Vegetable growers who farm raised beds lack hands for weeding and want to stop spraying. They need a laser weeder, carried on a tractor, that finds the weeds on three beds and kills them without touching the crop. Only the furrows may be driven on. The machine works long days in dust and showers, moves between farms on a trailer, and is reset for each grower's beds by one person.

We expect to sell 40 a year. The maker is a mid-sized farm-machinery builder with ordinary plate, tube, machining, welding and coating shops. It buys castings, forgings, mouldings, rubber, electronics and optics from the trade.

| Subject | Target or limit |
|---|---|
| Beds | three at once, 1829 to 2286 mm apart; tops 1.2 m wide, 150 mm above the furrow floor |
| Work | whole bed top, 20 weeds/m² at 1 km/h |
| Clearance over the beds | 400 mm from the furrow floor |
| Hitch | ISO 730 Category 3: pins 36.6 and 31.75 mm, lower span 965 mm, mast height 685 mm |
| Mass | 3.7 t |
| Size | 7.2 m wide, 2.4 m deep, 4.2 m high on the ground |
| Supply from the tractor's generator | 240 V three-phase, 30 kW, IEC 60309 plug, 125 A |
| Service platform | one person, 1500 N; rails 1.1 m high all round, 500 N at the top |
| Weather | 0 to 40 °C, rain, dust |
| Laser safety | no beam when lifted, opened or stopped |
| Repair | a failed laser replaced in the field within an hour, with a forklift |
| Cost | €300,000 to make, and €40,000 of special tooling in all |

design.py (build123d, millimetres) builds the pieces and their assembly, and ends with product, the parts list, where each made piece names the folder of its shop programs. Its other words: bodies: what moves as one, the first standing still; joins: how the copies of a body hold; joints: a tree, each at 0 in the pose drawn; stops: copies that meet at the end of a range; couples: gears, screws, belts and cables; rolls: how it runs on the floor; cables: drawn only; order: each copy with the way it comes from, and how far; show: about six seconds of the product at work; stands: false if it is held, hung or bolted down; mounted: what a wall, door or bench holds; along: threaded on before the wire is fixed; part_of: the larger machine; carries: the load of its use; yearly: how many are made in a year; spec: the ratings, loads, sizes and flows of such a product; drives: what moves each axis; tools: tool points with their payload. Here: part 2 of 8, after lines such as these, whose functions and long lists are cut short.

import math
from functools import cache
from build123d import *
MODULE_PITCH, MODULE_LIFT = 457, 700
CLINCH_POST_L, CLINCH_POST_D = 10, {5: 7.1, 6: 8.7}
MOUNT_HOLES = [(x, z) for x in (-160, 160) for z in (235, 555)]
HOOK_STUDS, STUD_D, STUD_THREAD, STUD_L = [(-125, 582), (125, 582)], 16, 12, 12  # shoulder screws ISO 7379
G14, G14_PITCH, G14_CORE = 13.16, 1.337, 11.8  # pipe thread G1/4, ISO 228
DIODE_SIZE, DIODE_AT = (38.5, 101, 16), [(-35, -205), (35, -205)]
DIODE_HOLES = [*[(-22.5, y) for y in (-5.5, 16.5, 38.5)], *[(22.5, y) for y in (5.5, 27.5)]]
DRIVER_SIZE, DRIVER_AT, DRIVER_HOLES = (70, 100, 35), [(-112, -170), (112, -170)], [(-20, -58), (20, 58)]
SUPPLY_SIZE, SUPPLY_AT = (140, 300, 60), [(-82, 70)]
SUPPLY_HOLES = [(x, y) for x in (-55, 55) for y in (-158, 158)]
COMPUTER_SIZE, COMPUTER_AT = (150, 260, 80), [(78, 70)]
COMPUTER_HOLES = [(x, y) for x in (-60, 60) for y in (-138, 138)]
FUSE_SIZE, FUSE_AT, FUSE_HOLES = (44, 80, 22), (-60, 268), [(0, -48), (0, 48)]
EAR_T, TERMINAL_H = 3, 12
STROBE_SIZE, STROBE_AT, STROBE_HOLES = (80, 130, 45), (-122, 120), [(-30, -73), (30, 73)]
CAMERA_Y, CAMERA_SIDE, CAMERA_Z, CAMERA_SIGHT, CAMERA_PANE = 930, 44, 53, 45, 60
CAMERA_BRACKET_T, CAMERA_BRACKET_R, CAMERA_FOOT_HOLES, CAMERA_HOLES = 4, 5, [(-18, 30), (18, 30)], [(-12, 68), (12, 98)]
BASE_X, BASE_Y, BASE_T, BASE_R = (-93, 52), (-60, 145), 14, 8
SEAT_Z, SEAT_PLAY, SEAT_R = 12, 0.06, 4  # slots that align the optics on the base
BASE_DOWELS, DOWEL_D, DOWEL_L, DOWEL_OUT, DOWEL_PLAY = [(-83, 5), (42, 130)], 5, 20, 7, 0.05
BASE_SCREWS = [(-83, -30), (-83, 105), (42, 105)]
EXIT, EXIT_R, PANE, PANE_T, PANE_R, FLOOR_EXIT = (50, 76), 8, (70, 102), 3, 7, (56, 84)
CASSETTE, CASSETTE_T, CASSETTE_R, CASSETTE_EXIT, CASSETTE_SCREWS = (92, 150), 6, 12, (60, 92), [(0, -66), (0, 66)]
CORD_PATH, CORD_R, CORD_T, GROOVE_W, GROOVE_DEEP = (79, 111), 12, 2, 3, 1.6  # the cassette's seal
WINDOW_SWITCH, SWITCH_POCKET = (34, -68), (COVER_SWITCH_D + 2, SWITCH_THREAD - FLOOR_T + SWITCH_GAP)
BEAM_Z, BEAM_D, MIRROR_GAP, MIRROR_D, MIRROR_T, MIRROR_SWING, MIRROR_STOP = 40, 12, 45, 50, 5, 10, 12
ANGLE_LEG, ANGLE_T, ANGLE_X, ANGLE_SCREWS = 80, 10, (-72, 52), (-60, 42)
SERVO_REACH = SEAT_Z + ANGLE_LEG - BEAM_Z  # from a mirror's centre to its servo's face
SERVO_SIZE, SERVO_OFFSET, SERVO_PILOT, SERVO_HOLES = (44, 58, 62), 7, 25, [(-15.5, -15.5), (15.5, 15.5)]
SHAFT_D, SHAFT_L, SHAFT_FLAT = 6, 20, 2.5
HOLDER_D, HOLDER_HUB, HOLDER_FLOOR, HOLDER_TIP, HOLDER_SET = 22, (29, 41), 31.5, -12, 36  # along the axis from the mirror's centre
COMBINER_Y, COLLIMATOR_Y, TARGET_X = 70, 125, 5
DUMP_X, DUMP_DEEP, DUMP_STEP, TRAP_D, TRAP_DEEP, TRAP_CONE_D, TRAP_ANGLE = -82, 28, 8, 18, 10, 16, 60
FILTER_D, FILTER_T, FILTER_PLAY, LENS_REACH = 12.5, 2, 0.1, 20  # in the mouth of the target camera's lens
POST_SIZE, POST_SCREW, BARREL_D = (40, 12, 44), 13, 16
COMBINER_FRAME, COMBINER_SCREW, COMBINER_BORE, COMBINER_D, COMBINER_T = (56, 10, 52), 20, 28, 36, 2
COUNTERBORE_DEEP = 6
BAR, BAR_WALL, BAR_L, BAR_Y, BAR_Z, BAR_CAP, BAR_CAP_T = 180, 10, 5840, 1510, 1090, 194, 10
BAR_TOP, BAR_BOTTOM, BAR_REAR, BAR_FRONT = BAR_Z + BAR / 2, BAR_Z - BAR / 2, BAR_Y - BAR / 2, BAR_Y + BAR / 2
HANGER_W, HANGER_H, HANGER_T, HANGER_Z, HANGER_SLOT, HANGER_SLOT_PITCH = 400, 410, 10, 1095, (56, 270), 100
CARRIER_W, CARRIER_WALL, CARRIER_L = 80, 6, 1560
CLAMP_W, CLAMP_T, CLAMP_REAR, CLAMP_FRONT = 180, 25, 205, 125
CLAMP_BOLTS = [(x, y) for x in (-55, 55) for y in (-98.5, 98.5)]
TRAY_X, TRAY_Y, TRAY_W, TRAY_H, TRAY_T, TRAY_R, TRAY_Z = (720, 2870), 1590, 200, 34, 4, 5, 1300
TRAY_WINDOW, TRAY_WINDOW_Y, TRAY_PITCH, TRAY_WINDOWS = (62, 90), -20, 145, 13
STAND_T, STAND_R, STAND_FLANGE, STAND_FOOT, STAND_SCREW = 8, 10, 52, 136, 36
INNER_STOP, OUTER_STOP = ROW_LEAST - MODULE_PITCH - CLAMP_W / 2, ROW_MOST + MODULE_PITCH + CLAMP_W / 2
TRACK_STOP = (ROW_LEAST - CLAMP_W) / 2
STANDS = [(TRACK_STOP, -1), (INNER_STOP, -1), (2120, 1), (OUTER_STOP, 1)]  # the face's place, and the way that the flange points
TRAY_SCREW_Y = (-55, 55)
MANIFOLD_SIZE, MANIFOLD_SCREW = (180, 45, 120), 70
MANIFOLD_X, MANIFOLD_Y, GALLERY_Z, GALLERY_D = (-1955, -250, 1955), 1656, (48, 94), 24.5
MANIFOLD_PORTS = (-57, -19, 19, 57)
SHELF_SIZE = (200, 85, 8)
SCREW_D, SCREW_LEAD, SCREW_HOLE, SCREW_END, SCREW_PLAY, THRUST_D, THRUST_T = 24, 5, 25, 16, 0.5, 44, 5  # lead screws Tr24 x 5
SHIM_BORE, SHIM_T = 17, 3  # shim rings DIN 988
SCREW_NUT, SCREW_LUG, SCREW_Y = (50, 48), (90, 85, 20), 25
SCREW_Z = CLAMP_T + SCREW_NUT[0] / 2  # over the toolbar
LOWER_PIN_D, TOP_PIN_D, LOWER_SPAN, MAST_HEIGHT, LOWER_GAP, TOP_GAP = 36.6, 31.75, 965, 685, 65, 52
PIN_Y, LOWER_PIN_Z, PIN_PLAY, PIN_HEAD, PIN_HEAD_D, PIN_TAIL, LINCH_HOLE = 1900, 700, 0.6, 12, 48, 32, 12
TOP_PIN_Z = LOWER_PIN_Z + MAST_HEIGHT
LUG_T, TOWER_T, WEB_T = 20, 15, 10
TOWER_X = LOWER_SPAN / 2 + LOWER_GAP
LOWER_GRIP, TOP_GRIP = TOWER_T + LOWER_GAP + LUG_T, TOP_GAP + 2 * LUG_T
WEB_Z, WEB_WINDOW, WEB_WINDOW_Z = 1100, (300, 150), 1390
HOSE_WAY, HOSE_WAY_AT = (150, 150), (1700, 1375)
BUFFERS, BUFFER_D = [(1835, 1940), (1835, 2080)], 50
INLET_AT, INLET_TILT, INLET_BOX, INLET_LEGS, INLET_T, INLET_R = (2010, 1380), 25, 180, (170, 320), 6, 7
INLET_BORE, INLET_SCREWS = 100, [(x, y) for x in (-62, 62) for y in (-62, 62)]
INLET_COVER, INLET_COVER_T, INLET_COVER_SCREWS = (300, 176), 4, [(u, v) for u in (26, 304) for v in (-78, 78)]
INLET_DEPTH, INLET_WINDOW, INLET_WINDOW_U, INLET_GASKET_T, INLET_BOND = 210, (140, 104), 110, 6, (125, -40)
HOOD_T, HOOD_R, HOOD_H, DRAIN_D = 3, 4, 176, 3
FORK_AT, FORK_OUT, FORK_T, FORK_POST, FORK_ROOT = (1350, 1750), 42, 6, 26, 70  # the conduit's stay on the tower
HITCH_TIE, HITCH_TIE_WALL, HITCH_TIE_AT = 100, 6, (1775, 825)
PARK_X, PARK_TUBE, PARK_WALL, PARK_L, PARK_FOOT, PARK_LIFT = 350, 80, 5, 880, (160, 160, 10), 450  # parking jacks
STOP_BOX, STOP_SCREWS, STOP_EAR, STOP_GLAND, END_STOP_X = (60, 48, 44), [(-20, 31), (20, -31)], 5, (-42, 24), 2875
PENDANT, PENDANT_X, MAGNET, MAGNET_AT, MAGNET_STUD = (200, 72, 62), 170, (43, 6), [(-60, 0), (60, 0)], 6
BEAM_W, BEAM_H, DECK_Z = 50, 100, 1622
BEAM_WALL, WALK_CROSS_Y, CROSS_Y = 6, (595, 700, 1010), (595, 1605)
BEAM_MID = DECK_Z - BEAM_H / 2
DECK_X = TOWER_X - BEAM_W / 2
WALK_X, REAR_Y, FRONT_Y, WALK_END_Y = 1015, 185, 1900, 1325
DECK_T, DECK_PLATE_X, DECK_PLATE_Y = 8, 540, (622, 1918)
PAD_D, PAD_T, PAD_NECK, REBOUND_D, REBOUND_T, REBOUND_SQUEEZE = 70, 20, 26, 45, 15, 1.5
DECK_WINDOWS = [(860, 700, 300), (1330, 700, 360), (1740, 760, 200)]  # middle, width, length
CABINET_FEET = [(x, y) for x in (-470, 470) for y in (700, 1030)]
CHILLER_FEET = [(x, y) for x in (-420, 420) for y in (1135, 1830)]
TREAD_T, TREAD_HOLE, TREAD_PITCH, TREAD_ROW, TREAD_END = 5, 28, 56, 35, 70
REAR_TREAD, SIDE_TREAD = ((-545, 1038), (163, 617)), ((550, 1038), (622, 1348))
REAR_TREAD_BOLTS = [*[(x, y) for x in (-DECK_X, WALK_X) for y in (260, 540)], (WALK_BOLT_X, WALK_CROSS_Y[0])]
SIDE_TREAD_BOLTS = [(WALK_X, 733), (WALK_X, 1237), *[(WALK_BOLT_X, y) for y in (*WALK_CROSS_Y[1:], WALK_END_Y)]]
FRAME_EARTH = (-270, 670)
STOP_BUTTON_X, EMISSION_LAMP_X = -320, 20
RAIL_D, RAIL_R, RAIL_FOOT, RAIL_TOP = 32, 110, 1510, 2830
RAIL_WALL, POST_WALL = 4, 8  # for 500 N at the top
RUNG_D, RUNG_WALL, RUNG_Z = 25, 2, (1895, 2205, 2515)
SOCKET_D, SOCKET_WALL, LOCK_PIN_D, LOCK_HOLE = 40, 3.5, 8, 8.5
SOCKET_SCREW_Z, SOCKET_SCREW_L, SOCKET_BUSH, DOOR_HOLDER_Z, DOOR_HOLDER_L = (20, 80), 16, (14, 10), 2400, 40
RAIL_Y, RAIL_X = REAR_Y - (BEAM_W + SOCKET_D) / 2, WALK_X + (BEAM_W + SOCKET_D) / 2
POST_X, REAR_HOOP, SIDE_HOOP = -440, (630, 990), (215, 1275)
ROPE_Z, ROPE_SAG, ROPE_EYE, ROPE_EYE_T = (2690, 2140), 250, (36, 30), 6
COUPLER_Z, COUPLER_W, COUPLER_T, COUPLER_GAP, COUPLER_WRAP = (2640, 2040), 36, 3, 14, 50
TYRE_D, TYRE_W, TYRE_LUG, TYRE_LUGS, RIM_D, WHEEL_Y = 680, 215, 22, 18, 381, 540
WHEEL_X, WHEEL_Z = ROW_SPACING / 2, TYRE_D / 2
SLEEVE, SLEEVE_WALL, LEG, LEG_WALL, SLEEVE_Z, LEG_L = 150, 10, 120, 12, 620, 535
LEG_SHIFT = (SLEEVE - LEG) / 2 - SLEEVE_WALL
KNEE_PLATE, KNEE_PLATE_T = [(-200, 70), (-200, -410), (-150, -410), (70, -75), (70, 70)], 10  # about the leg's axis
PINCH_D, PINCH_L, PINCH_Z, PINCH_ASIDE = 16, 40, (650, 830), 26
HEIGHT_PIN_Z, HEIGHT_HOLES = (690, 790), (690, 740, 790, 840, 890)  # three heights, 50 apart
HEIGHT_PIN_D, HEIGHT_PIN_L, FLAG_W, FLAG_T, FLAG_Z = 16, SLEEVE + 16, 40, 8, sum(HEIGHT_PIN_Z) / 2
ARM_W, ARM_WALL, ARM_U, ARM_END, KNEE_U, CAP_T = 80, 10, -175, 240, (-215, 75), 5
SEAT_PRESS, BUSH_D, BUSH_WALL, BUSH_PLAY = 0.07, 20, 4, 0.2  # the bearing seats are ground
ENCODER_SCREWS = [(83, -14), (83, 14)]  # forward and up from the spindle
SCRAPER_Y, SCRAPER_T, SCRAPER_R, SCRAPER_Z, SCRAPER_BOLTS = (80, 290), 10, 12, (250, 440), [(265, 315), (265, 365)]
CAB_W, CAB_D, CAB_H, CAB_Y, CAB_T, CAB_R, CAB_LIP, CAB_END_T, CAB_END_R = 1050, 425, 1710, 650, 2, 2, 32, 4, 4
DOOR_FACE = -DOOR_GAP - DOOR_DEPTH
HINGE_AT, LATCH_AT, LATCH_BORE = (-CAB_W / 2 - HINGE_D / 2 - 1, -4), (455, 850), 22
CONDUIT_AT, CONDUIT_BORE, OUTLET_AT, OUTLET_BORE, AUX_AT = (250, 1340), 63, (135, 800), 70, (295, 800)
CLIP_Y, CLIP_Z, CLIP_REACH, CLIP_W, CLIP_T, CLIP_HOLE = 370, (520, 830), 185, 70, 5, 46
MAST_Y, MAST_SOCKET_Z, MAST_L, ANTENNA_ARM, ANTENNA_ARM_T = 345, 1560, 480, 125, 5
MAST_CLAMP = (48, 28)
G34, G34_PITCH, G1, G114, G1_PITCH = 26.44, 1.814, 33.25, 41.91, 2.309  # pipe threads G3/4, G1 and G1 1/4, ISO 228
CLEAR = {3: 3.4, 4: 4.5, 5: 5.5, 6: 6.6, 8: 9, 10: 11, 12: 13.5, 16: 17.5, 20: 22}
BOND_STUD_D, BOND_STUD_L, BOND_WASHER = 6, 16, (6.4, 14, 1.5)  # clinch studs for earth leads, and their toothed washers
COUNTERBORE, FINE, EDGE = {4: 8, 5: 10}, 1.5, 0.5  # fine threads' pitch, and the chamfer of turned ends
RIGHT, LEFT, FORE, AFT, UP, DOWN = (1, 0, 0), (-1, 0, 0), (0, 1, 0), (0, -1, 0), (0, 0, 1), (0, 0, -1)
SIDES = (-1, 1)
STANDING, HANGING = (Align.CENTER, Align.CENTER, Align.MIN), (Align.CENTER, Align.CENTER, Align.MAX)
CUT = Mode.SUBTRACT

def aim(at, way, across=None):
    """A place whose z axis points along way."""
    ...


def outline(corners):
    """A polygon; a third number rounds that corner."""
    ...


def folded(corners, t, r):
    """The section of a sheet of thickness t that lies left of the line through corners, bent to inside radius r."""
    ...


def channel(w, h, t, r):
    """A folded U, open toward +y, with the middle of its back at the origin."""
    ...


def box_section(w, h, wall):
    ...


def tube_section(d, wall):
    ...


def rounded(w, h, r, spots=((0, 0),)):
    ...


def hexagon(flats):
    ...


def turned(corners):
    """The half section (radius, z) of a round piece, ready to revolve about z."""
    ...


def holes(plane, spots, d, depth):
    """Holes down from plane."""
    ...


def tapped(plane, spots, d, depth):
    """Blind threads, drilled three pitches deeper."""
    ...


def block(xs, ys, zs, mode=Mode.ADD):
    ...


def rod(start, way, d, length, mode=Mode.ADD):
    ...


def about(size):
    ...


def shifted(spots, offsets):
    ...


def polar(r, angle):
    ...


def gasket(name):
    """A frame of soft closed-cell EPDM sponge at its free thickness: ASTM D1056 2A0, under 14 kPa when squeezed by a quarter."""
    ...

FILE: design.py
@cache
def make_prediction_camera():
    with BuildPart() as camera:
        extrude(Plane.XY.offset(CAMERA_Z) * rounded(CAMERA_SIDE, CAMERA_SIDE, 3), 60)
        revolve(turned([(0, 9), (16, 9), (17, 6), (20, 6), (20, 30), (18, 32), (18, 46), (14, 46), (14, CAMERA_Z), (0, CAMERA_Z)]))
        rod((0, 0, CAMERA_Z + 60), UP, 14, 10)
        holes(Plane.XZ.offset(8 - CAMERA_SIDE / 2), CAMERA_HOLES, 4, 8)
    return camera.part


@cache
def make_diode():
    w, length, h = DIODE_SIZE
    with BuildPart() as diode:
        Box(w, length, h - 1, align=STANDING)
        extrude(Plane.XY.offset(h - 1) * rounded(30, 60, 6, [(0, 15)]), 1)
        extrude(rounded(9, 10, 3, DIODE_HOLES), 2)
        holes(Plane.XY.offset(2), DIODE_HOLES, 3.6, 2)
        rod((-5, -length / 2, 9), AFT, 6, 20)  # fibre outlet
        for s in SIDES:
            rod((s * 9.5, length / 2, 9), FORE, 2, 10)  # power pins
    return diode.part


def boxed_unit(size, screws, terminals):
    """A bought case on a base plate with ears, with a terminal block on top at each given y."""
    w, length, h = size
    with BuildPart() as unit:
        extrude(rounded(w, 2 * max(y for _, y in screws) + 14, 4), EAR_T)
        extrude(rounded(w, length, 4), h)
        holes(Plane.XY.offset(EAR_T), screws, CLEAR[4], EAR_T)
        extrude(Plane.XY.offset(h) * rounded(w - 16, 20, 2, [(0, y) for y in terminals]), TERMINAL_H)
    return unit.part


DRIVER_TERMINALS, SUPPLY_TERMINALS, COMPUTER_TERMINALS, STROBE_TERMINALS = (-35, 35), (-130, 130), (-110, 110), (-45, 45)
FUSE_TERMINALS = (-22, 22)


@cache
def make_laser_driver():
    return boxed_unit(DRIVER_SIZE, DRIVER_HOLES, DRIVER_TERMINALS)


@cache
def make_strobe_driver():
    return boxed_unit(STROBE_SIZE, STROBE_HOLES, STROBE_TERMINALS)


@cache
def make_fuse_block():
    return boxed_unit(FUSE_SIZE, FUSE_HOLES, FUSE_TERMINALS)


@cache
def make_module_supply():
    return boxed_unit(SUPPLY_SIZE, SUPPLY_HOLES, SUPPLY_TERMINALS)


@cache
def make_computer():
    with BuildPart() as computer:
        add(boxed_unit(COMPUTER_SIZE, COMPUTER_HOLES, COMPUTER_TERMINALS))
        ribs = rounded(4, 170, 1, [(x, 0) for x in range(-60, 61, 20)])
        extrude(Plane.XY.offset(COMPUTER_SIZE[2]) * ribs, 8)
    return computer.part


# ---------------------------------------------------------------- Scanner

COMBINER_PLACE = Pos(-MIRROR_GAP, COMBINER_Y, SEAT_Z) * Rot(0, 0, 45)
POST_PLACES = [Pos(-MIRROR_GAP, COLLIMATOR_Y, SEAT_Z), Pos(TARGET_X, COMBINER_Y, SEAT_Z) * Rot(0, 0, 90)]
DUMP_PLACE = Pos(DUMP_X, COMBINER_Y, SEAT_Z) * Rot(0, 0, 90)
# Each slot: its place, length and width
SEATS = [(at, length + 2 * SEAT_R + 2, t + SEAT_PLAY) for at, (length, t, *_) in
         [(COMBINER_PLACE, COMBINER_FRAME), *[(p, POST_SIZE) for p in (*POST_PLACES, DUMP_PLACE)],
          (Pos(sum(ANGLE_X) / 2, ANGLE_T / 2 - SERVO_REACH, SEAT_Z), (ANGLE_X[1] - ANGLE_X[0], ANGLE_T))]]
ANGLE_FEET = [(x, ANGLE_T / 2 - SERVO_REACH) for x in ANGLE_SCREWS]
POST_FEET = [tuple((at * Pos(s * x, 0, 0)).position)[:2]
             for at, x in [(COMBINER_PLACE, COMBINER_SCREW), *[(p, POST_SCREW) for p in (*POST_PLACES, DUMP_PLACE)]] for s in SIDES]
SERVO_PLACES = [aim((-MIRROR_GAP, 0, BEAM_Z + SERVO_REACH), DOWN, RIGHT), aim((0, -SERVO_REACH, BEAM_Z), FORE, LEFT)]
MIRROR_PLACES = [aim((-MIRROR_GAP, 0, BEAM_Z), UP, (1, 1, 0)), aim((0, 0, BEAM_Z), AFT, (-1, 0, -1))]  # x is the mirror's normal
OPTIC_Z, POST_THREAD, ANGLE_THREAD, PANE_PLAY = BEAM_Z - SEAT_Z, 9, 12, 0.5
TRAP_CONE_L = TRAP_CONE_D / 2 / math.tan(math.radians(TRAP_ANGLE / 2))
TARGET_PLACE = aim((TARGET_X, COMBINER_Y, BEAM_Z), RIGHT, FORE)
DIAMOND_PLACE = aim((*BASE_DOWELS[1], -DOWEL_OUT), UP, Vector(*BASE_DOWELS[0]) - Vector(*BASE_DOWELS[1]))


@cache
def make_scanner_base():
    top, under = Plane.XY.offset(BASE_T), Plane.XY.offset(COUNTERBORE_DEEP)
    with BuildPart() as base:
        block(BASE_X, BASE_Y, (0, BASE_T))
        fillet(base.edges().filter_by(Axis.Z), BASE_R)
        extrude(rounded(*EXIT, EXIT_R), BASE_T, mode=CUT)
        for at, length, w in SEATS:
            extrude(at * rounded(length, w, SEAT_R), BASE_T - SEAT_Z, mode=CUT)
        holes(top, BASE_DOWELS, DOWEL_D, BASE_T)
        holes(top, BASE_SCREWS, CLEAR[6], BASE_T)
        holes(top, ANGLE_FEET, CLEAR[5], BASE_T)
        holes(under, ANGLE_FEET, COUNTERBORE[5], COUNTERBORE_DEEP)
        holes(top, POST_FEET, CLEAR[4], BASE_T)
        holes(under, POST_FEET, COUNTERBORE[4], COUNTERBORE_DEEP)
    return base.part


@cache
def make_servo_bracket():
    """An 80 x 80 x 10 angle that holds both servos at right angles."""
    wall, roof = -SERVO_REACH, SEAT_Z + ANGLE_LEG
    with BuildPart() as bracket:
        block(ANGLE_X, (wall, wall + ANGLE_T), (SEAT_Z, roof))
        block(ANGLE_X, (wall, wall + ANGLE_LEG), (roof - ANGLE_T, roof))
        for place in SERVO_PLACES:
            inside = place * Pos(0, 0, ANGLE_T)
            holes(inside, [(0, 0)], SERVO_PILOT, ANGLE_T)
            holes(inside, SERVO_HOLES, CLEAR[4], ANGLE_T)
        tapped(aim((0, 0, SEAT_Z), DOWN, RIGHT), [(x, -y) for x, y in ANGLE_FEET], 5, ANGLE_THREAD)
    return bracket.part


@cache
def make_optic_post():
    w, t, h = POST_SIZE
    with BuildPart() as post:
        Box(w, t, h, align=STANDING)
        holes(Plane.XZ.offset(t / 2), [(0, OPTIC_Z)], BARREL_D, t)
        holes(Plane.XY.offset(h), [(0, 0)], 4, h - OPTIC_Z)
        tapped(aim((0, 0, 0), DOWN, RIGHT), [(s * POST_SCREW, 0) for s in SIDES], 4, POST_THREAD)
    return post.part


@cache
def make_beam_dump():
    """Takes what the combiner reflects, about 5 W, and leads it into the base. A ray meets the black cone three times before it can leave."""
    w, t, h = POST_SIZE
    with BuildPart() as dump:
        Box(w, t, h, align=STANDING)
        block(about(w), (-t / 2, DUMP_DEEP - t / 2), (DUMP_STEP, h))
        holes(Plane.XZ.offset(t / 2), [(0, OPTIC_Z)], TRAP_D, TRAP_DEEP)
        with Locations(aim((0, TRAP_DEEP - t / 2, OPTIC_Z), FORE)):
            Cone(TRAP_CONE_D / 2, 0, TRAP_CONE_L, align=STANDING, mode=CUT)
        tapped(aim((0, 0, 0), DOWN, RIGHT), [(s * POST_SCREW, 0) for s in SIDES], 4, POST_THREAD)
    return dump.part


@cache
def make_combiner_frame():
    w, t, h = COMBINER_FRAME
    face = Plane.XZ.offset(t / 2)
    with BuildPart() as frame:
        Box(w, t, h, align=STANDING)
        holes(face, [(0, OPTIC_Z)], COMBINER_BORE, t)
        holes(face, [(0, OPTIC_Z)], COMBINER_D + 2 * PANE_PLAY, t / 2 + COMBINER_T)
        tapped(aim((0, 0, 0), DOWN, RIGHT), [(s * COMBINER_SCREW, 0) for s in SIDES], 4, POST_THREAD)
    return frame.part


@cache
def make_mirror_holder():
    """Its paddle lies one mirror thickness behind the axis, so that the coated face turns on the axis."""
    r, bore, (inner, outer) = HOLDER_D / 2, SHAFT_D / 2, HOLDER_HUB
    with BuildPart() as holder:
        revolve(turned([(0, HOLDER_TIP), (r, HOLDER_TIP), (r, outer - EDGE), (r - EDGE, outer), (bore + EDGE, outer), (bore, outer - EDGE),
                        (bore, HOLDER_FLOOR), (0, HOLDER_FLOOR - 1)]))
        block((-MIRROR_T, r), about(HOLDER_D), (HOLDER_TIP, inner), CUT)
        rod((0, 0, HOLDER_SET), RIGHT, 4, r, CUT)
    return holder.part


@cache
def make_servo_case():
    """The rotor's pin swings in a sector, so that a mirror without power can reach neither its neighbour nor the bracket."""
    w, h, length = SERVO_SIZE
    tip, lift = polar(11, MIRROR_STOP), 1 / math.cos(math.radians(MIRROR_STOP))
    sector = outline([(0, -lift), (tip[0], -tip[1] - lift), (tip[0], tip[1] + lift), (0, lift)])
    with BuildPart() as case:
        block(about(w), (SERVO_OFFSET - h / 2, SERVO_OFFSET + h / 2), (-length, 0))
        chamfer(case.edges().filter_by(Axis.Z), 2)
        rod((0, 0, 0), UP, SERVO_PILOT - 0.04, 3)
        rod((0, 0, -length), DOWN, 24, 3)  # encoder cap
        block((-8, 8), (20, 30), (-length - 6, -length))  # socket
        rod((0, 0, 3), DOWN, SHAFT_D + 0.04, length - 2, CUT)
        rod((0, 0, -14.9), DOWN, 24.6, 30.2, CUT)
        extrude(Pos(0, 0, -8) * Rot(0, 0, -45) * sector, 1.2, both=True, mode=CUT)
        holes(Plane.XY, SERVO_HOLES, 4, 9)
    return case.part


@cache
def make_servo_rotor():
    with BuildPart() as rotor:
        rod((0, 0, SHAFT_L), DOWN, SHAFT_D - 0.02, SHAFT_L + 55)
        rod((0, 0, -15), DOWN, 24, 30)  # magnet
        rod((0, 0, -8), RIGHT, 2, 10)  # stop pin
        block((SHAFT_FLAT, SHAFT_D), about(SHAFT_D), (SHAFT_L - 14, SHAFT_L), CUT)
    return rotor.part


@cache
def make_collimator():
    r = BARREL_D / 2 - 0.02
    with BuildPart() as collimator:
        revolve(turned([(0, -20), (6, -20), (6, -22), (r - 0.5, -22), (r, -21.5), (r, 6), (11, 6), (11, 36), (6, 40), (3, 56), (0, 56)]))
    return collimator.part


@cache
def make_target_camera():
    with BuildPart() as camera:
        rod((0, 0, -LENS_REACH), UP, BARREL_D - 0.04, LENS_REACH + 6)
        rod((0, 0, -LENS_REACH), UP, FILTER_D + FILTER_PLAY, FILTER_T, CUT)
        rod((0, 0, 6), UP, 22, 6)
        extrude(Plane.XY.offset(12) * rounded(34, 34, 3), 22)
        block((-6, 6), (17, 23), (18, 28))  # socket
    return camera.part


@cache
def make_disc(d, t):
    with BuildPart() as disc:
        Cylinder(d / 2, t, align=HANGING)
    return disc.part


def cord_ring(w):
    """A band of this width along the cassette's seal."""
    with BuildSketch() as band:
        RectangleRounded(CORD_PATH[0] + w, CORD_PATH[1] + w, CORD_R + w / 2)
        RectangleRounded(CORD_PATH[0] - w, CORD_PATH[1] - w, CORD_R - w / 2, mode=CUT)
    return band.sketch


@cache
def make_window_cassette():
    """Screwed under the floor, so that a window is changed from outside; the pane lies flush, to be wiped."""
    with BuildPart() as cassette:
        extrude(rounded(*CASSETTE, CASSETTE_R), -CASSETTE_T)
        extrude(rounded(*CASSETTE_EXIT, EXIT_R), -CASSETTE_T, mode=CUT)
        extrude(Plane.XY.offset(-CASSETTE_T) * rounded(PANE[0] + 2 * PANE_PLAY, PANE[1] + 2 * PANE_PLAY, PANE_R), PANE_T, mode=CUT)
        extrude(cord_ring(GROOVE_W), -GROOVE_DEEP, mode=CUT)
        holes(Plane.XY, CASSETTE_SCREWS, CLEAR[4], CASSETTE_T)
        holes(Plane.XY, [WINDOW_SWITCH, (-WINDOW_SWITCH[0], -WINDOW_SWITCH[1])], *SWITCH_POCKET)
    return cassette.part


@cache
def make_window_seal():
    """At its free thickness; the floor squeezes it by a fifth. It is soft, so that the cassette hardly bows between its two screws."""
    with BuildPart() as seal:
        extrude(cord_ring(CORD_T), CORD_T)
    return seal.part


@cache
def make_scanner_window():
    with BuildPart() as window:
        extrude(rounded(*PANE, PANE_R), -PANE_T)
    return window.part


# ---------------------------------------------------------------- Toolbar, hitch and deck

def box_tube(w, h, wall, length):
    """Along x, from 0 to length; w lies along y."""
    with BuildPart() as tube:
        extrude(Plane.YZ * box_section(w, h, wall), length)
    return tube.part


def cap_plate(w, h, r, t):
    with BuildPart() as cap:
        extrude(rounded(w, h, r), t)
    return cap.part


BAR_STOPS = [aim((BAR_L / 2 + s * END_STOP_X, BAR / 2, 0), FORE, LEFT) for s in SIDES]
BAR_STOP_SCREWS = [place * Pos(*spot) for place in BAR_STOPS for spot in STOP_SCREWS]


@cache
def make_toolbar():
    with BuildPart() as bar:
        add(box_tube(BAR, BAR, BAR_WALL, BAR_L))
        for place in BAR_STOP_SCREWS:
            holes(place, [(0, 0)], 5, BAR_WALL)
    return bar.part


@cache
def make_toolbar_cap():
    return cap_plate(BAR_CAP, BAR_CAP, 10, BAR_CAP_T)


def hitch_plate(corners, t, bores, windows=()):
    """A plate along the travel, drawn in the machine's y and z, about the toolbar's axis."""
    with BuildPart() as plate:
        with BuildSketch(Plane.YZ):
            with Locations((-BAR_Y, -BAR_Z)):
                add(outline(corners))
                for spot, d in bores:
                    with Locations(spot):
                        Circle(d / 2, mode=CUT)
                for spot in windows:
                    with Locations(spot):
                        RectangleRounded(*HOSE_WAY, 40, mode=CUT)
        extrude(amount=t / 2, both=True)
    return plate.part


BAR_R, BEAM_UNDER, WEB_FACE = 2 * BAR_WALL, DECK_Z - BEAM_H, BAR_FRONT + WEB_T
JAW = [(BAR_FRONT, BAR_BOTTOM, BAR_R), (BAR_REAR + BAR_R, BAR_BOTTOM), (BAR_REAR + BAR_R, BAR_BOTTOM - 60, 20),
       (PIN_Y - 40, LOWER_PIN_Z - 65, 60), (PIN_Y + 65, LOWER_PIN_Z - 65, 60), (PIN_Y + 65, LOWER_PIN_Z + 50, 60)]


@cache
def make_tower_side():
    front = FRONT_Y + BEAM_W / 2
    corners = [(1470, BAR_TOP), (BAR_FRONT, BAR_TOP, BAR_R), *JAW, (1820, 1020, 150), (front, 1280, 100), (front, 1760, 60),
               (1880, 1850, 60), (1880, 2200, 25), (1790, 2200, 25), (1790, 1740, 80), (1690, DECK_Z, 40), (1150, DECK_Z),
               (1150, BEAM_UNDER, 15), (1470, 1460, 50)]
    bores = [((PIN_Y, LOWER_PIN_Z), LOWER_PIN_D + PIN_PLAY), *[(spot, CLEAR[10]) for spot in BUFFERS]]
    return hitch_plate(corners, TOWER_T, bores, [HOSE_WAY_AT])


@cache
def make_lower_lug():
    return hitch_plate([(BAR_FRONT, WEB_Z - 10), *JAW, (1700, WEB_Z - 10, 40)], LUG_T, [((PIN_Y, LOWER_PIN_Z), LOWER_PIN_D + PIN_PLAY)])


@cache
def make_top_lug():
    corners = [(WEB_FACE, WEB_Z + 20), (1690, WEB_Z + 20, 40), (PIN_Y + 60, TOP_PIN_Z - 50, 60), (PIN_Y + 60, TOP_PIN_Z + 50, 60),
               (FRONT_Y + 15, BEAM_UNDER), (WEB_FACE, BEAM_UNDER)]
    return hitch_plate(corners, LUG_T, [((PIN_Y, TOP_PIN_Z), TOP_PIN_D + PIN_PLAY)], [HOSE_WAY_AT])


@cache
def make_tower_web():
    with BuildPart() as web:
        block(about(2 * TOWER_X), (0, WEB_T), (0, BEAM_UNDER - WEB_Z))
        windows = rounded(*WEB_WINDOW, 30, [(s * MANIFOLD_X[1], WEB_WINDOW_Z - WEB_Z) for s in SIDES])
        extrude(Plane.XZ * windows, -WEB_T, mode=CUT)
    return web.part


HITCH_TIE_L = LOWER_SPAN - 2 * LUG_T


@cache
def make_hitch_tie():
    """With the two spacers it boxes the four clevis plates together, just behind the pins, against side loads."""
    return box_tube(HITCH_TIE, HITCH_TIE, HITCH_TIE_WALL, HITCH_TIE_L)


@cache
def make_clevis_spacer():
    return box_tube(HITCH_TIE, HITCH_TIE, HITCH_TIE_WALL, LOWER_GAP)


@cache
def make_parking_jack():
    """The outer tube with its gear head and crank; the screw inside is not drawn."""
    head = PARK_L + 30
    with BuildPart() as jack:
        extrude(box_section(PARK_TUBE, PARK_TUBE, PARK_WALL), PARK_L)
        extrude(Plane.XY.offset(PARK_L) * rounded(PARK_TUBE, PARK_TUBE, 2 * PARK_WALL), 70)
        rod((0, 0, head), FORE, 16, 95)
        block(about(24), (85, 95), (head - 200, head + 12))
        rod((0, 90, head - 185), FORE, 22, 100)
    return jack.part


@cache
def make_parking_leg():
    w, length, t = PARK_FOOT
    inner = PARK_TUBE - 2 * PARK_WALL - 0.6
    with BuildPart() as leg:
        extrude(rounded(w, length, 15), -t)
        extrude(box_section(inner, inner, PARK_WALL), PARK_L - 5)
    return leg.part


def surface_box(h):
    """A sealed case on a flange, with its gland below."""
    w, tall, _ = STOP_BOX
    with BuildPart() as case:
        extrude(rounded(w, 2 * STOP_SCREWS[0][1] + 14, 6), STOP_EAR)
        extrude(rounded(w, tall, 6), h)
        rod((0, STOP_GLAND[0], STOP_GLAND[1]), FORE, 16, 20)
        holes(Plane.XY.offset(STOP_EAR), STOP_SCREWS, CLEAR[5], STOP_EAR)
    return case.part


@cache
def make_stop_box():
    return surface_box(STOP_BOX[2])


@cache
def make_stop_button():
    with BuildPart() as button:
        revolve(turned([(0, 0), (12, 0), (12, 10), (20, 12), (20, 22), (12, 26), (0, 26)]))
    return button.part


@cache
def make_emission_lamp():
    with BuildPart() as lamp:
        add(surface_box(34))
        revolve(turned([(0, 34), (18, 34), (16, 44), (9, 50), (0, 50)]))
    return lamp.part


@cache
def make_cab_pendant():
    """Beside its stop button it has the laser key and the reset button."""
    length, w, h = PENDANT
    with BuildPart() as pendant:
        extrude(rounded(length, w, 8), h)
        rod((0, 0, h), UP, 28, 12)
        block(about(3), about(22), (h + 12, h + 36))  # key
        rod((60, 0, h), UP, 28, 10)
        rod((length / 2, 0, h / 2), RIGHT, 18, 20)  # gland
        holes(Plane.XY.offset(MAGNET_STUD + 2), MAGNET_AT, 4, MAGNET_STUD + 2)
    return pendant.part

def pin_corners(d, grip):
    """Half section of a hitch pin, from its head to its tapered tip."""
    r, head, tip = d / 2, PIN_HEAD_D / 2, grip + PIN_TAIL
    return [(0, -PIN_HEAD), (head - 2, -PIN_HEAD), (head, 2 - PIN_HEAD), (head, 0), (r, 0, 1), (r, tip - 10), (r - 4, tip), (0, tip)]


def linch_at(grip):
    return grip + LINCH_HOLE / 2 + 4


def hitch_pin(d, grip):
    with BuildPart() as pin:
        revolve(turned(pin_corners(d, grip)))
        holes(Plane.YZ.offset(d), [(0, linch_at(grip))], LINCH_HOLE, 2 * d)
    return pin.part


@cache
def make_lower_pin():
    return hitch_pin(LOWER_PIN_D, LOWER_GRIP)


@cache
def make_top_pin():
    return hitch_pin(TOP_PIN_D, TOP_GRIP)


# Deck beams by their centre lines: start, end, and whether each end is mitred
BEAMS = {"Rear beam": ((-DECK_X, REAR_Y), (WALK_X, REAR_Y), True, True),
         "Walk beam": ((WALK_X, REAR_Y), (WALK_X, WALK_END_Y), True, True),
         "Walk end beam": ((WALK_X, WALK_END_Y), (TOWER_X + TOWER_T, WALK_END_Y), True, False),
         "Walk cross beam": ((TOWER_X, WALK_CROSS_Y[0]), (WALK_X - BEAM_W / 2, WALK_CROSS_Y[0]), False, False),
         "Right beam": ((DECK_X, REAR_Y + BEAM_W / 2), (DECK_X, FRONT_Y), False, True),
         "Front beam": ((DECK_X, FRONT_Y), (-DECK_X, FRONT_Y), True, True),
         "Left beam": ((-DECK_X, FRONT_Y), (-DECK_X, REAR_Y), True, True),
         "Cross beam": ((BEAM_W / 2 - DECK_X, CROSS_Y[0]), (DECK_X - BEAM_W / 2, CROSS_Y[0]), False, False)}


def beam_length(name):
    return math.dist(*BEAMS[name][:2])


def beam_place(name):
    start, end = BEAMS[name][:2]
    return aim((*start, BEAM_MID), UP, Vector(*end) - Vector(*start))


def beam_bolts(name):
    """How far along a beam the tread bolts stand."""
    start, end = BEAMS[name][:2]
    return [math.dist(start, spot) for spot in REAR_TREAD_BOLTS + SIDE_TREAD_BOLTS
            if math.isclose(math.dist(start, spot) + math.dist(spot, end), beam_length(name))]


def deck_beam(name):
    length, (first, last) = beam_length(name), BEAMS[name][2:]
    plan = [(-BEAM_W * first, -BEAM_W), (length + BEAM_W * last, -BEAM_W), (length - BEAM_W * last, BEAM_W), (BEAM_W * first, BEAM_W)]
    with BuildPart() as beam:
        extrude(Plane.YZ.offset(-BEAM_W) * box_section(BEAM_W, BEAM_H, BEAM_WALL), length + 2 * BEAM_W)
        extrude(outline(plan), BEAM_H, both=True, mode=Mode.INTERSECT)
        if beam_bolts(name):
            holes(Plane.XY.offset(BEAM_H / 2), [(x, 0) for x in beam_bolts(name)], 6, BEAM_WALL)
    return beam.part


BUTTON_SCREWS = shifted([(x + DECK_X, 0) for x in (STOP_BUTTON_X, EMISSION_LAMP_X)], STOP_SCREWS)


@cache
def make_rear_beam():
    with BuildPart() as beam:
        add(deck_beam("Rear beam"))
        holes(Plane.XZ.offset(BEAM_W / 2), BUTTON_SCREWS, 5, BEAM_WALL)
    return beam.part


@cache
def make_walk_beam():
    return deck_beam("Walk beam")


@cache
def make_walk_end_beam():
    return deck_beam("Walk end beam")


@cache
def make_walk_cross_beam():
    return deck_beam("Walk cross beam")


@cache
def make_right_beam():
    return deck_beam("Right beam")


@cache
def make_front_beam():
    return deck_beam("Front beam")


@cache
def make_left_beam():
    return deck_beam("Left beam")


@cache
def make_cross_beam():
    return deck_beam("Cross beam")


@cache
def make_deck_plate():
    with BuildPart() as plate:
        block(about(2 * DECK_PLATE_X), DECK_PLATE_Y, (0, DECK_T))
        for y, w, length in DECK_WINDOWS:
            extrude(rounded(w, length, 50, [(0, y)]), DECK_T, mode=CUT)
        holes(Plane.XY.offset(DECK_T), CABINET_FEET + CHILLER_FEET, PAD_NECK, DECK_T)
        holes(Plane.XY.offset(DECK_T), [FRAME_EARTH], 6, DECK_T)
    return plate.part


def row(span):
    """Grip holes, centred along a tread's edge."""
    count = int((span[1] - span[0] - 2 * TREAD_END) // TREAD_PITCH) + 1
    return [(span[0] + span[1]) / 2 + (k - (count - 1) / 2) * TREAD_PITCH for k in range(count)]


def tread(xs, ys, grips, bolts):
    with BuildPart() as plate:
        block(xs, ys, (0, TREAD_T))
        fillet(plate.edges().filter_by(Axis.Z), 8)
        holes(Plane.XY.offset(TREAD_T), grips, TREAD_HOLE, TREAD_T)
        holes(Plane.XY.offset(TREAD_T), bolts, CLEAR[6], TREAD_T)
    return plate.part


@cache
def make_rear_tread():
    xs, ys = REAR_TREAD
    return tread(xs, ys, [(x, y) for x in row(xs) for y in (ys[0] + TREAD_ROW, ys[1] - TREAD_ROW)], REAR_TREAD_BOLTS)


@cache
def make_side_tread():
    xs, ys = SIDE_TREAD
    return tread(xs, ys, [(x, y) for y in row(ys) for x in (xs[0] + TREAD_ROW, xs[1] - TREAD_ROW)], SIDE_TREAD_BOLTS)


INLET_SIDE, INLET_WALL = aim((INLET_BOX / 2, 0, 0), RIGHT, DOWN), aim((-INLET_BOX / 2, 0, 0), RIGHT, DOWN)


@cache
def make_inlet_bracket():
    """Its face is z = 0; the short leg is welded to the tower, and the terminals are reached through the long one."""
    x, (short, long) = INLET_BOX / 2, INLET_LEGS
    with BuildPart() as bracket:
        extrude(Plane.XZ * folded([(x, -long), (x, 0), (-x, 0), (-x, -short)], INLET_T, INLET_R), x, both=True)
        holes(Plane.XY, [(0, 0)], INLET_BORE, INLET_T)
        holes(Plane.XY, INLET_SCREWS, 6, INLET_T)
        extrude(INLET_SIDE * rounded(*INLET_WINDOW, 10, [(INLET_WINDOW_U, 0)]), -INLET_T, mode=CUT)
        holes(INLET_SIDE, INLET_COVER_SCREWS, CLINCH_POST_D[5], INLET_T)
        holes(INLET_WALL * Pos(0, 0, INLET_T), [INLET_BOND], BOND_STUD_D, INLET_T)
    return bracket.part


def hood_plan(depth):
    """Between the bracket's legs, and on to the tower behind the short one."""
    x, inner, short = INLET_BOX / 2, INLET_BOX / 2 - INLET_T, INLET_LEGS[0]
    return Plane.XZ * outline([(inner, -INLET_T, INLET_R), (-inner, -INLET_T, INLET_R), (-inner, -short), (-x, -short), (-x, -depth), (inner, -depth)])


@cache
def make_inlet_hood():
    """Roof and back of the terminal box, welded tight all round."""
    with BuildPart() as hood:
        section = folded([(-HOOD_H / 2, -INLET_DEPTH), (HOOD_H / 2, -INLET_DEPTH), (HOOD_H / 2, 0)], HOOD_T, HOOD_R)
        extrude(Plane.YZ * section, INLET_BOX / 2, both=True)
        extrude(hood_plan(INLET_DEPTH), HOOD_H, both=True, mode=Mode.INTERSECT)
        holes(Plane.XY.offset(HOOD_T - INLET_DEPTH), [(0, 0)], CONDUIT_BORE + 0.5, HOOD_T)
    return hood.part


@cache
def make_inlet_floor():
    """Dew drains at its lowest edge."""
    with BuildPart() as floor:
        extrude(hood_plan(INLET_DEPTH - HOOD_T), HOOD_T, dir=FORE)
        holes(Plane.XZ, [(0, -2 * INLET_T)], DRAIN_D, HOOD_T)
    return floor.part


@cache
def make_inlet_gasket():
    return gasket("Inlet gasket")


@cache
def make_inlet_cover():
    middle = sum(u for u, _ in INLET_COVER_SCREWS) / len(INLET_COVER_SCREWS)
    with BuildPart() as cover:
        extrude(rounded(*INLET_COVER, 8, [(middle, 0)]), INLET_COVER_T)
        holes(Plane.XY.offset(INLET_COVER_T), INLET_COVER_SCREWS, CLEAR[5], INLET_COVER_T)
    return cover.part


@cache
def make_conduit_stay():
    """About the conduit's axis. The conduit is laid into its fork, and held by a tie through the two slots."""
    root, neck, top = DECK_Z - FORK_AT[1] - FORK_ROOT, -CLIP_HOLE / 2 - 14, CLIP_HOLE / 2 + 8
    with BuildPart() as stay:
        with BuildSketch():
            add(outline([(FORK_OUT, root), (FORK_OUT, top, 5), (-FORK_OUT, top, 5), (-FORK_OUT, neck, 15), (FORK_OUT - FORK_POST, neck, 6),
                         (FORK_OUT - FORK_POST, root, 10)]))
            with Locations((0, top)):
                SlotCenterToCenter(2 * top, CLIP_HOLE, rotation=90, mode=CUT)
            add(rounded(6, 12, 2, [(s * (FORK_OUT + CLIP_HOLE / 2) / 2, top - 14) for s in SIDES]), mode=CUT)
        extrude(amount=FORK_T / 2, both=True)
    return stay.part


# ---------------------------------------------------------------- Rails and mast

RAIL_H, RAIL_PIN_Z = RAIL_TOP - RAIL_FOOT, BEAM_MID - RAIL_FOOT


def hoop(span):
    section, leg = tube_section(RAIL_D, RAIL_WALL), RAIL_H - RAIL_R
    with BuildPart() as rail:
        for x, side in zip((0, span), SIDES):
            extrude(Pos(x, 0, 0) * section, leg)
            revolve(Pos(x, 0, leg) * section, Axis((x - side * RAIL_R, 0, leg), (0, -side, 0)), 90)
        extrude(Plane.YZ.offset(RAIL_R) * Pos(0, RAIL_H) * section, span - 2 * RAIL_R)
        holes(Plane.YZ.offset(span + RAIL_D), [(0, RAIL_PIN_Z)], LOCK_HOLE, span + 2 * RAIL_D)
    return rail.part


def rung(span):
    """Coped at both ends to the hoop's legs."""
    with BuildPart() as tube:
        extrude(Plane.YZ.offset(RUNG_END) * tube_section(RUNG_D, RUNG_WALL), span - 2 * RUNG_END)
        holes(Plane.XY.offset(RUNG_D), [(0, 0), (span, 0)], RAIL_D, 2 * RUNG_D)
    return tube.part


def pinned_tube(d, wall, length, pin_z):
    with BuildPart() as tube:
        extrude(tube_section(d, wall), length)
        holes(Plane.YZ.offset(d), [(0, pin_z)], LOCK_HOLE, 2 * d)
    return tube.part


REAR_SPAN, SIDE_SPAN, RUNG_END = REAR_HOOP[1] - REAR_HOOP[0], SIDE_HOOP[1] - SIDE_HOOP[0], 12


@cache
def make_rear_hoop():
    return hoop(REAR_SPAN)


@cache
def make_side_hoop():
    return hoop(SIDE_SPAN)


@cache
def make_rear_rung():
    return rung(REAR_SPAN)


@cache
def make_side_rung():
    return rung(SIDE_SPAN)


# The open door lies against its holder on the rope post
TO_POST = Vector(POST_X, RAIL_Y) - Vector(HINGE_AT[0], CAB_Y + HINGE_AT[1])
DOOR_ASIDE = HINGE_AT[1] - DOOR_FACE + RAIL_D / 2 + DOOR_HOLDER_L
DOOR_SWING = round(math.degrees(math.atan2(-TO_POST.Y, TO_POST.X) - math.asin(DOOR_ASIDE / TO_POST.length)), 2)
DOOR_HOLDER = aim((*polar(RAIL_D / 2, 90 - DOOR_SWING), DOOR_HOLDER_Z - RAIL_FOOT), (*polar(1, 90 - DOOR_SWING), 0), UP)


@cache
def make_rope_post():
    with BuildPart() as post:
        add(pinned_tube(RAIL_D, POST_WALL, RAIL_H, RAIL_PIN_Z))
        holes(DOOR_HOLDER, [(0, 0)], 8, RAIL_D / 2)
    return post.part


@cache
def make_rail_socket():
    """Two screws in welded bushes press the rail against its wall, and take out the play."""
    with BuildPart() as socket:
        add(pinned_tube(SOCKET_D, SOCKET_WALL, BEAM_H, BEAM_H / 2))
        holes(Plane.XZ.offset(SOCKET_D / 2), [(0, z) for z in SOCKET_SCREW_Z], SOCKET_BUSH[0] + BUSH_PLAY, SOCKET_D / 2)
    return socket.part


@cache
def make_mast_clamp():
    """A slit collar; its lever draws the slit shut."""
    d, h = MAST_CLAMP
    with BuildPart() as clamp:
        Cylinder(d / 2, h, align=HANGING)
        block((-d / 2 - 18, 0), about(20), (-h, 0))
        rod((-d / 2 - 8, -34, -h / 2), FORE, 14, 24)
        rod((-d / 2 - 8, -28, -h / 2), (0, -0.3, -1), 10, 65)
        holes(Plane.XY, [(0, 0)], RAIL_D, h)
        block((-d / 2 - 18, 0), about(2), (-h, 0), CUT)
    return clamp.part


@cache
def make_mast():
    return pinned_tube(RAIL_D, RAIL_WALL, MAST_L, RAIL_PIN_Z)


@cache
def make_rope_eye():
    length, w = ROPE_EYE
    with BuildPart() as eye:
        extrude(Plane.XZ * outline([(0, -w / 2), (length, -w / 2, 14), (length, w / 2, 14), (0, w / 2)]), ROPE_EYE_T / 2, both=True)
        holes(Plane.XZ.offset(ROPE_EYE_T / 2), [(length - w / 2, 0)], 14, ROPE_EYE_T)
    return eye.part


@cache
def make_coupler_half(span):
    """One of two straps that a bolt draws on to two rails; the rails run along y, and the bolt along z."""
    r, far = RAIL_D / 2, span / 2
    with BuildPart() as half:
        with BuildSketch(Plane.XZ):
            with Locations((0, (COUPLER_GAP + COUPLER_T) / 2)):
                Rectangle(span, COUPLER_T)
            with Locations((-far, 0), (far, 0)):
                Circle(r + COUPLER_T)
                Circle(r, mode=CUT)
            with Locations((0, COUPLER_GAP / 2)):
                Rectangle(span + 2 * polar(r, COUPLER_WRAP)[0], RAIL_D, align=(Align.CENTER, Align.MIN), mode=Mode.INTERSECT)
        extrude(amount=COUPLER_W / 2, both=True)
        holes(Plane.XY.offset(r), [(0, 0)], CLEAR[8], r)
    return half.part


@cache
def make_antenna_arm():
    with BuildPart() as arm:
        with BuildSketch():
            SlotCenterPoint((ANTENNA_ARM / 2, 0), (0, 0), 54)
        extrude(amount=-ANTENNA_ARM_T)
        holes(Plane.XY, [(0, 0)], RAIL_D + 0.3, ANTENNA_ARM_T)
        holes(Plane.XY, [(ANTENNA_ARM, 0)], CLEAR[16], ANTENNA_ARM_T)
    return arm.part


# ---------------------------------------------------------------- Bank carriers, trays, manifolds

@cache
def make_carrier_beam():
    return box_tube(CARRIER_W, BAR, CARRIER_WALL, CARRIER_L)


@cache
def make_hanger():
    """A module is let down into the two notches by its studs, and hangs there while it is bolted."""
    half, top = STUD_D / 2 + 0.2, HANGER_H / 2
    with BuildPart() as hanger:
        with BuildSketch(Plane.XZ):
            RectangleRounded(HANGER_W, HANGER_H, 20)
            with GridLocations(HANGER_SLOT_PITCH, 0, 3, 1):
                RectangleRounded(*HANGER_SLOT, 12, mode=CUT)
            for x, z in HOOK_STUDS:
                floor = z + MODULE_LIFT - HANGER_Z - STUD_D / 2
                side = [(half, floor + half), (half, top - 8), (half + 6, top)]
                add(outline([(x + u, v) for u, v in side] + [(x - u, v) for u, v in side[::-1]]), mode=CUT)
                with Locations((x, floor + half)):
                    Circle(half, mode=CUT)
        extrude(amount=-HANGER_T)
        holes(Plane.XZ, [(x, z + MODULE_LIFT - HANGER_Z) for x, z in MOUNT_HOLES], CLEAR[10], HANGER_T)
    return hanger.part


def clamp_plate(rear):
    with BuildPart() as plate:
        block(about(CLAMP_W), (-rear, CLAMP_FRONT), about(CLAMP_T))
        fillet(plate.edges().filter_by(Axis.Z), 12)
        holes(Plane.XY.offset(CLAMP_T / 2), CLAMP_BOLTS, CLEAR[16], CLAMP_T)
    return plate.part


@cache
def make_bank_clamp():
    return clamp_plate(CLAMP_REAR)


@cache
def make_leg_clamp():
    return clamp_plate(CLAMP_FRONT)


@cache
def make_screw_lug():
    """Takes the thrust of a bank's lead screw, up to 12 kN."""
    w, h, t = SCREW_LUG
    with BuildPart() as lug:
        extrude(outline([(-w / 2, -SCREW_Z), (w / 2, -SCREW_Z), (w / 2, h - SCREW_Z, 30), (-w / 2, h - SCREW_Z, 30)]), t / 2, both=True)
        holes(Plane.XY.offset(t / 2), [(0, 0)], SCREW_HOLE, t)
    return lug.part


# Between the faces that a lead screw's collar and its washer bear on
BANK_SCREW_X = (STANDS[2][0] - SCREW_LUG[2], OUTER_STOP + STAND_T + SCREW_LUG[2])
TRACK_SCREW_X = (TRACK_STOP - STAND_T, INNER_STOP)
BANK_SCREW_L, TRACK_SCREW_L, SCREW_END_L = *(b - a + SCREW_PLAY - SHIM_T for a, b in (BANK_SCREW_X, TRACK_SCREW_X)), 33


@cache
def make_lead_screw(length):
    r, end = SCREW_D / 2, SCREW_END / 2
    with BuildPart() as screw:
        revolve(turned([(0, -length - SCREW_END_L), (end, -length - SCREW_END_L), (end, -length), (r, -length), (r, 0), (THRUST_D / 2, 0),
                        (THRUST_D / 2, 8), (0, 8)]))
        extrude(Plane.XY.offset(8) * hexagon(24), 25)
    return screw.part


@cache
def make_screw_nut():
    side, length = SCREW_NUT
    with BuildPart() as nut:
        Box(side, side, length)
        Cylinder(SCREW_D / 2, length, mode=CUT)
    return nut.part


TRAY_L = TRAY_X[1] - TRAY_X[0]
TRAY_SCREWS = [(x + way * STAND_SCREW, y) for x, way in STANDS for y in TRAY_SCREW_Y]


def tray(side):
    """About the machine's centre plane."""
    taken = [x for x, _ in TRAY_SCREWS]
    stations = [x for k in range(TRAY_WINDOWS) if min(abs((x := TRAY_X[1] - 250 - k * TRAY_PITCH) - u) for u in taken) > 50]
    with BuildPart() as part:
        extrude(Plane.YZ.offset(side * TRAY_X[0]) * channel(TRAY_W, TRAY_H, TRAY_T, TRAY_R), side * TRAY_L)
        extrude(rounded(*TRAY_WINDOW, 8, [(side * x, TRAY_WINDOW_Y) for x in stations]), TRAY_T, mode=CUT)
        ties = [(side * (x + TRAY_PITCH / 2 + u), y) for x in stations for u in (-9, 9) for y in (-35, 10)]
        extrude(rounded(6, 16, 2, ties), TRAY_T, mode=CUT)  # slots for cable ties
        floor = Plane.XY.offset(TRAY_T)
        holes(floor, [(side * x, y) for x, y in TRAY_SCREWS], CLEAR[8], TRAY_T)
        holes(floor, [(side * MANIFOLD_X[2] + s * MANIFOLD_SCREW, MANIFOLD_Y - TRAY_Y) for s in SIDES], CLEAR[8], TRAY_T)
    return part.part


@cache
def make_left_tray():
    return tray(-1)


@cache
def make_right_tray():
    return tray(1)


def tray_stand(way):
    """Stands across the toolbar, leaning forward under the tray; it also stops a bank or a wheel leg."""
    h, lean = TRAY_Z - BAR_TOP, TRAY_Y - BAR_Y
    corners = [(0, 0), (0, h), (way * STAND_FLANGE, h)]
    side = [(-STAND_FOOT / 2, 0), (STAND_FOOT / 2, 0), (lean + 85, h - 30), (lean + 85, h), (lean - 85, h), (lean - 85, h - 30)]
    with BuildPart() as stand:
        extrude(Plane.XZ * folded(corners[::-way], STAND_T, STAND_R), TRAY_W, both=True)
        extrude(Plane.YZ * outline(side), STAND_FLANGE, both=True, mode=Mode.INTERSECT)
        holes(Plane.XY.offset(h), [(way * STAND_SCREW, lean + y) for y in TRAY_SCREW_Y], 8, STAND_T)
        holes(Plane.YZ.offset(STAND_T), [(SCREW_Y, SCREW_Z)], SCREW_HOLE, 2 * STAND_T)
    return stand.part


@cache
def make_left_stand():
    return tray_stand(-1)


@cache
def make_right_stand():
    return tray_stand(1)


@cache
def make_manifold_shelf():
    w, length, t = SHELF_SIZE
    with BuildPart() as shelf:
        block(about(w), (0, length), (-t, 0))
        holes(Plane.XY, [(s * MANIFOLD_SCREW, MANIFOLD_Y - WEB_FACE) for s in SIDES], CLEAR[8], t)
    return shelf.part


PORT_THREAD, END_THREAD, FOOT_THREAD = 12, 17, 19


@cache
def make_manifold():
    """A supply and a return gallery, each with four G1/4 branches and a G3/4 port at both ends."""
    length, w, h = MANIFOLD_SIZE
    branches = [(x, z) for x in MANIFOLD_PORTS for z in GALLERY_Z]
    with BuildPart() as manifold:
        Box(length, w, h, align=STANDING)
        tapped(aim((0, 0, 0), DOWN, RIGHT), [(s * MANIFOLD_SCREW, 0) for s in SIDES], 8, FOOT_THREAD)
        for z in GALLERY_Z:
            rod((-length / 2, 0, z), RIGHT, GALLERY_D, length, CUT)
            for s in SIDES:
                rod((s * length / 2, 0, z), (-s, 0, 0), G34, END_THREAD, CUT)
        holes(Plane.XZ.offset(w / 2), branches, G14, w / 2)
    return manifold.part


# ---------------------------------------------------------------- Gauge wheels

SLEEVE_L, LEG_Z = BAR_BOTTOM - CLAMP_T - SLEEVE_Z, WHEEL_Z + SLEEVE / 2 + KNEE_PLATE_T
ARM_L, KNEE_L = BAR_Y - SLEEVE / 2 - ARM_END, KNEE_U[1] - KNEE_U[0]
SLEEVE_HOLES, LEG_HOLES = [(z - SLEEVE_Z, LEG_SHIFT) for z in HEIGHT_PIN_Z], [(z - LEG_Z, 0) for z in HEIGHT_HOLES]
FLAG_PINS, FLAG_TAP = [(z - FLAG_Z, 0) for z in HEIGHT_PIN_Z], (FLAG_Z - SLEEVE_Z, LEG_SHIFT)
ARM_BOLTS = [(y - ARM_END, z - WHEEL_Z) for y, z in SCRAPER_BOLTS]
ARM_SPINDLE = (WHEEL_Y - ARM_END, 0)
ARM_ENCODER = shifted([ARM_SPINDLE], ENCODER_SCREWS)
# Two pairs of screws in the front wall and two in the left take up all play; the upper front pair bears 32 kN each at 13.5 kN on the wheel
PINCHES = [place for z in PINCH_Z for u in about(2 * PINCH_ASIDE) for place in
           (aim((z - SLEEVE_Z, -SLEEVE / 2, LEG_SHIFT + u), AFT), aim((z - SLEEVE_Z, LEG_SHIFT + u, -SLEEVE / 2), DOWN))]


@cache
def make_leg_sleeve():
    """The tube's seam lies in the front wall, between the screws, where the leg does not touch."""
    with BuildPart() as sleeve:
        add(box_tube(SLEEVE, SLEEVE, SLEEVE_WALL, SLEEVE_L))
        holes(Plane.XY.offset(SLEEVE / 2), SLEEVE_HOLES, CLEAR[16], SLEEVE)
        holes(Plane.XY.offset(SLEEVE / 2), [FLAG_TAP], 8, SLEEVE_WALL)
        for place in PINCHES:
            holes(place, [(0, 0)], PINCH_D, SLEEVE_WALL)
    return sleeve.part


@cache
def make_pin_flag():
    """Carries both height pins, and is bolted to the sleeve between them."""
    with BuildPart() as flag:
        with BuildSketch():
            SlotCenterToCenter(HEIGHT_PIN_Z[1] - HEIGHT_PIN_Z[0], FLAG_W)
        extrude(amount=FLAG_T)
        holes(Plane.XY.offset(FLAG_T), FLAG_PINS, HEIGHT_PIN_D + BUSH_PLAY, FLAG_T)
        holes(Plane.XY.offset(FLAG_T), [(0, 0)], CLEAR[8], FLAG_T)
    return flag.part


def height_pin_corners():
    r = HEIGHT_PIN_D / 2
    return [(0, HEIGHT_PIN_L), (r - 2, HEIGHT_PIN_L), (r, HEIGHT_PIN_L - 5), (r, 0), (0, 0)]


@cache
def make_height_pin():
    with BuildPart() as pin:
        revolve(turned(height_pin_corners()))
    return pin.part


@cache
def make_leg():
    with BuildPart() as leg:
        add(box_tube(LEG, LEG, LEG_WALL, LEG_L))
        holes(Plane.XY.offset(LEG / 2), LEG_HOLES, CLEAR[16], LEG)
    return leg.part


@cache
def make_knee():
    return box_tube(SLEEVE, SLEEVE, LEG_WALL, KNEE_L)


@cache
def make_knee_cap():
    return cap_plate(SLEEVE - 6, SLEEVE - 6, 2 * LEG_WALL - 3, CAP_T)
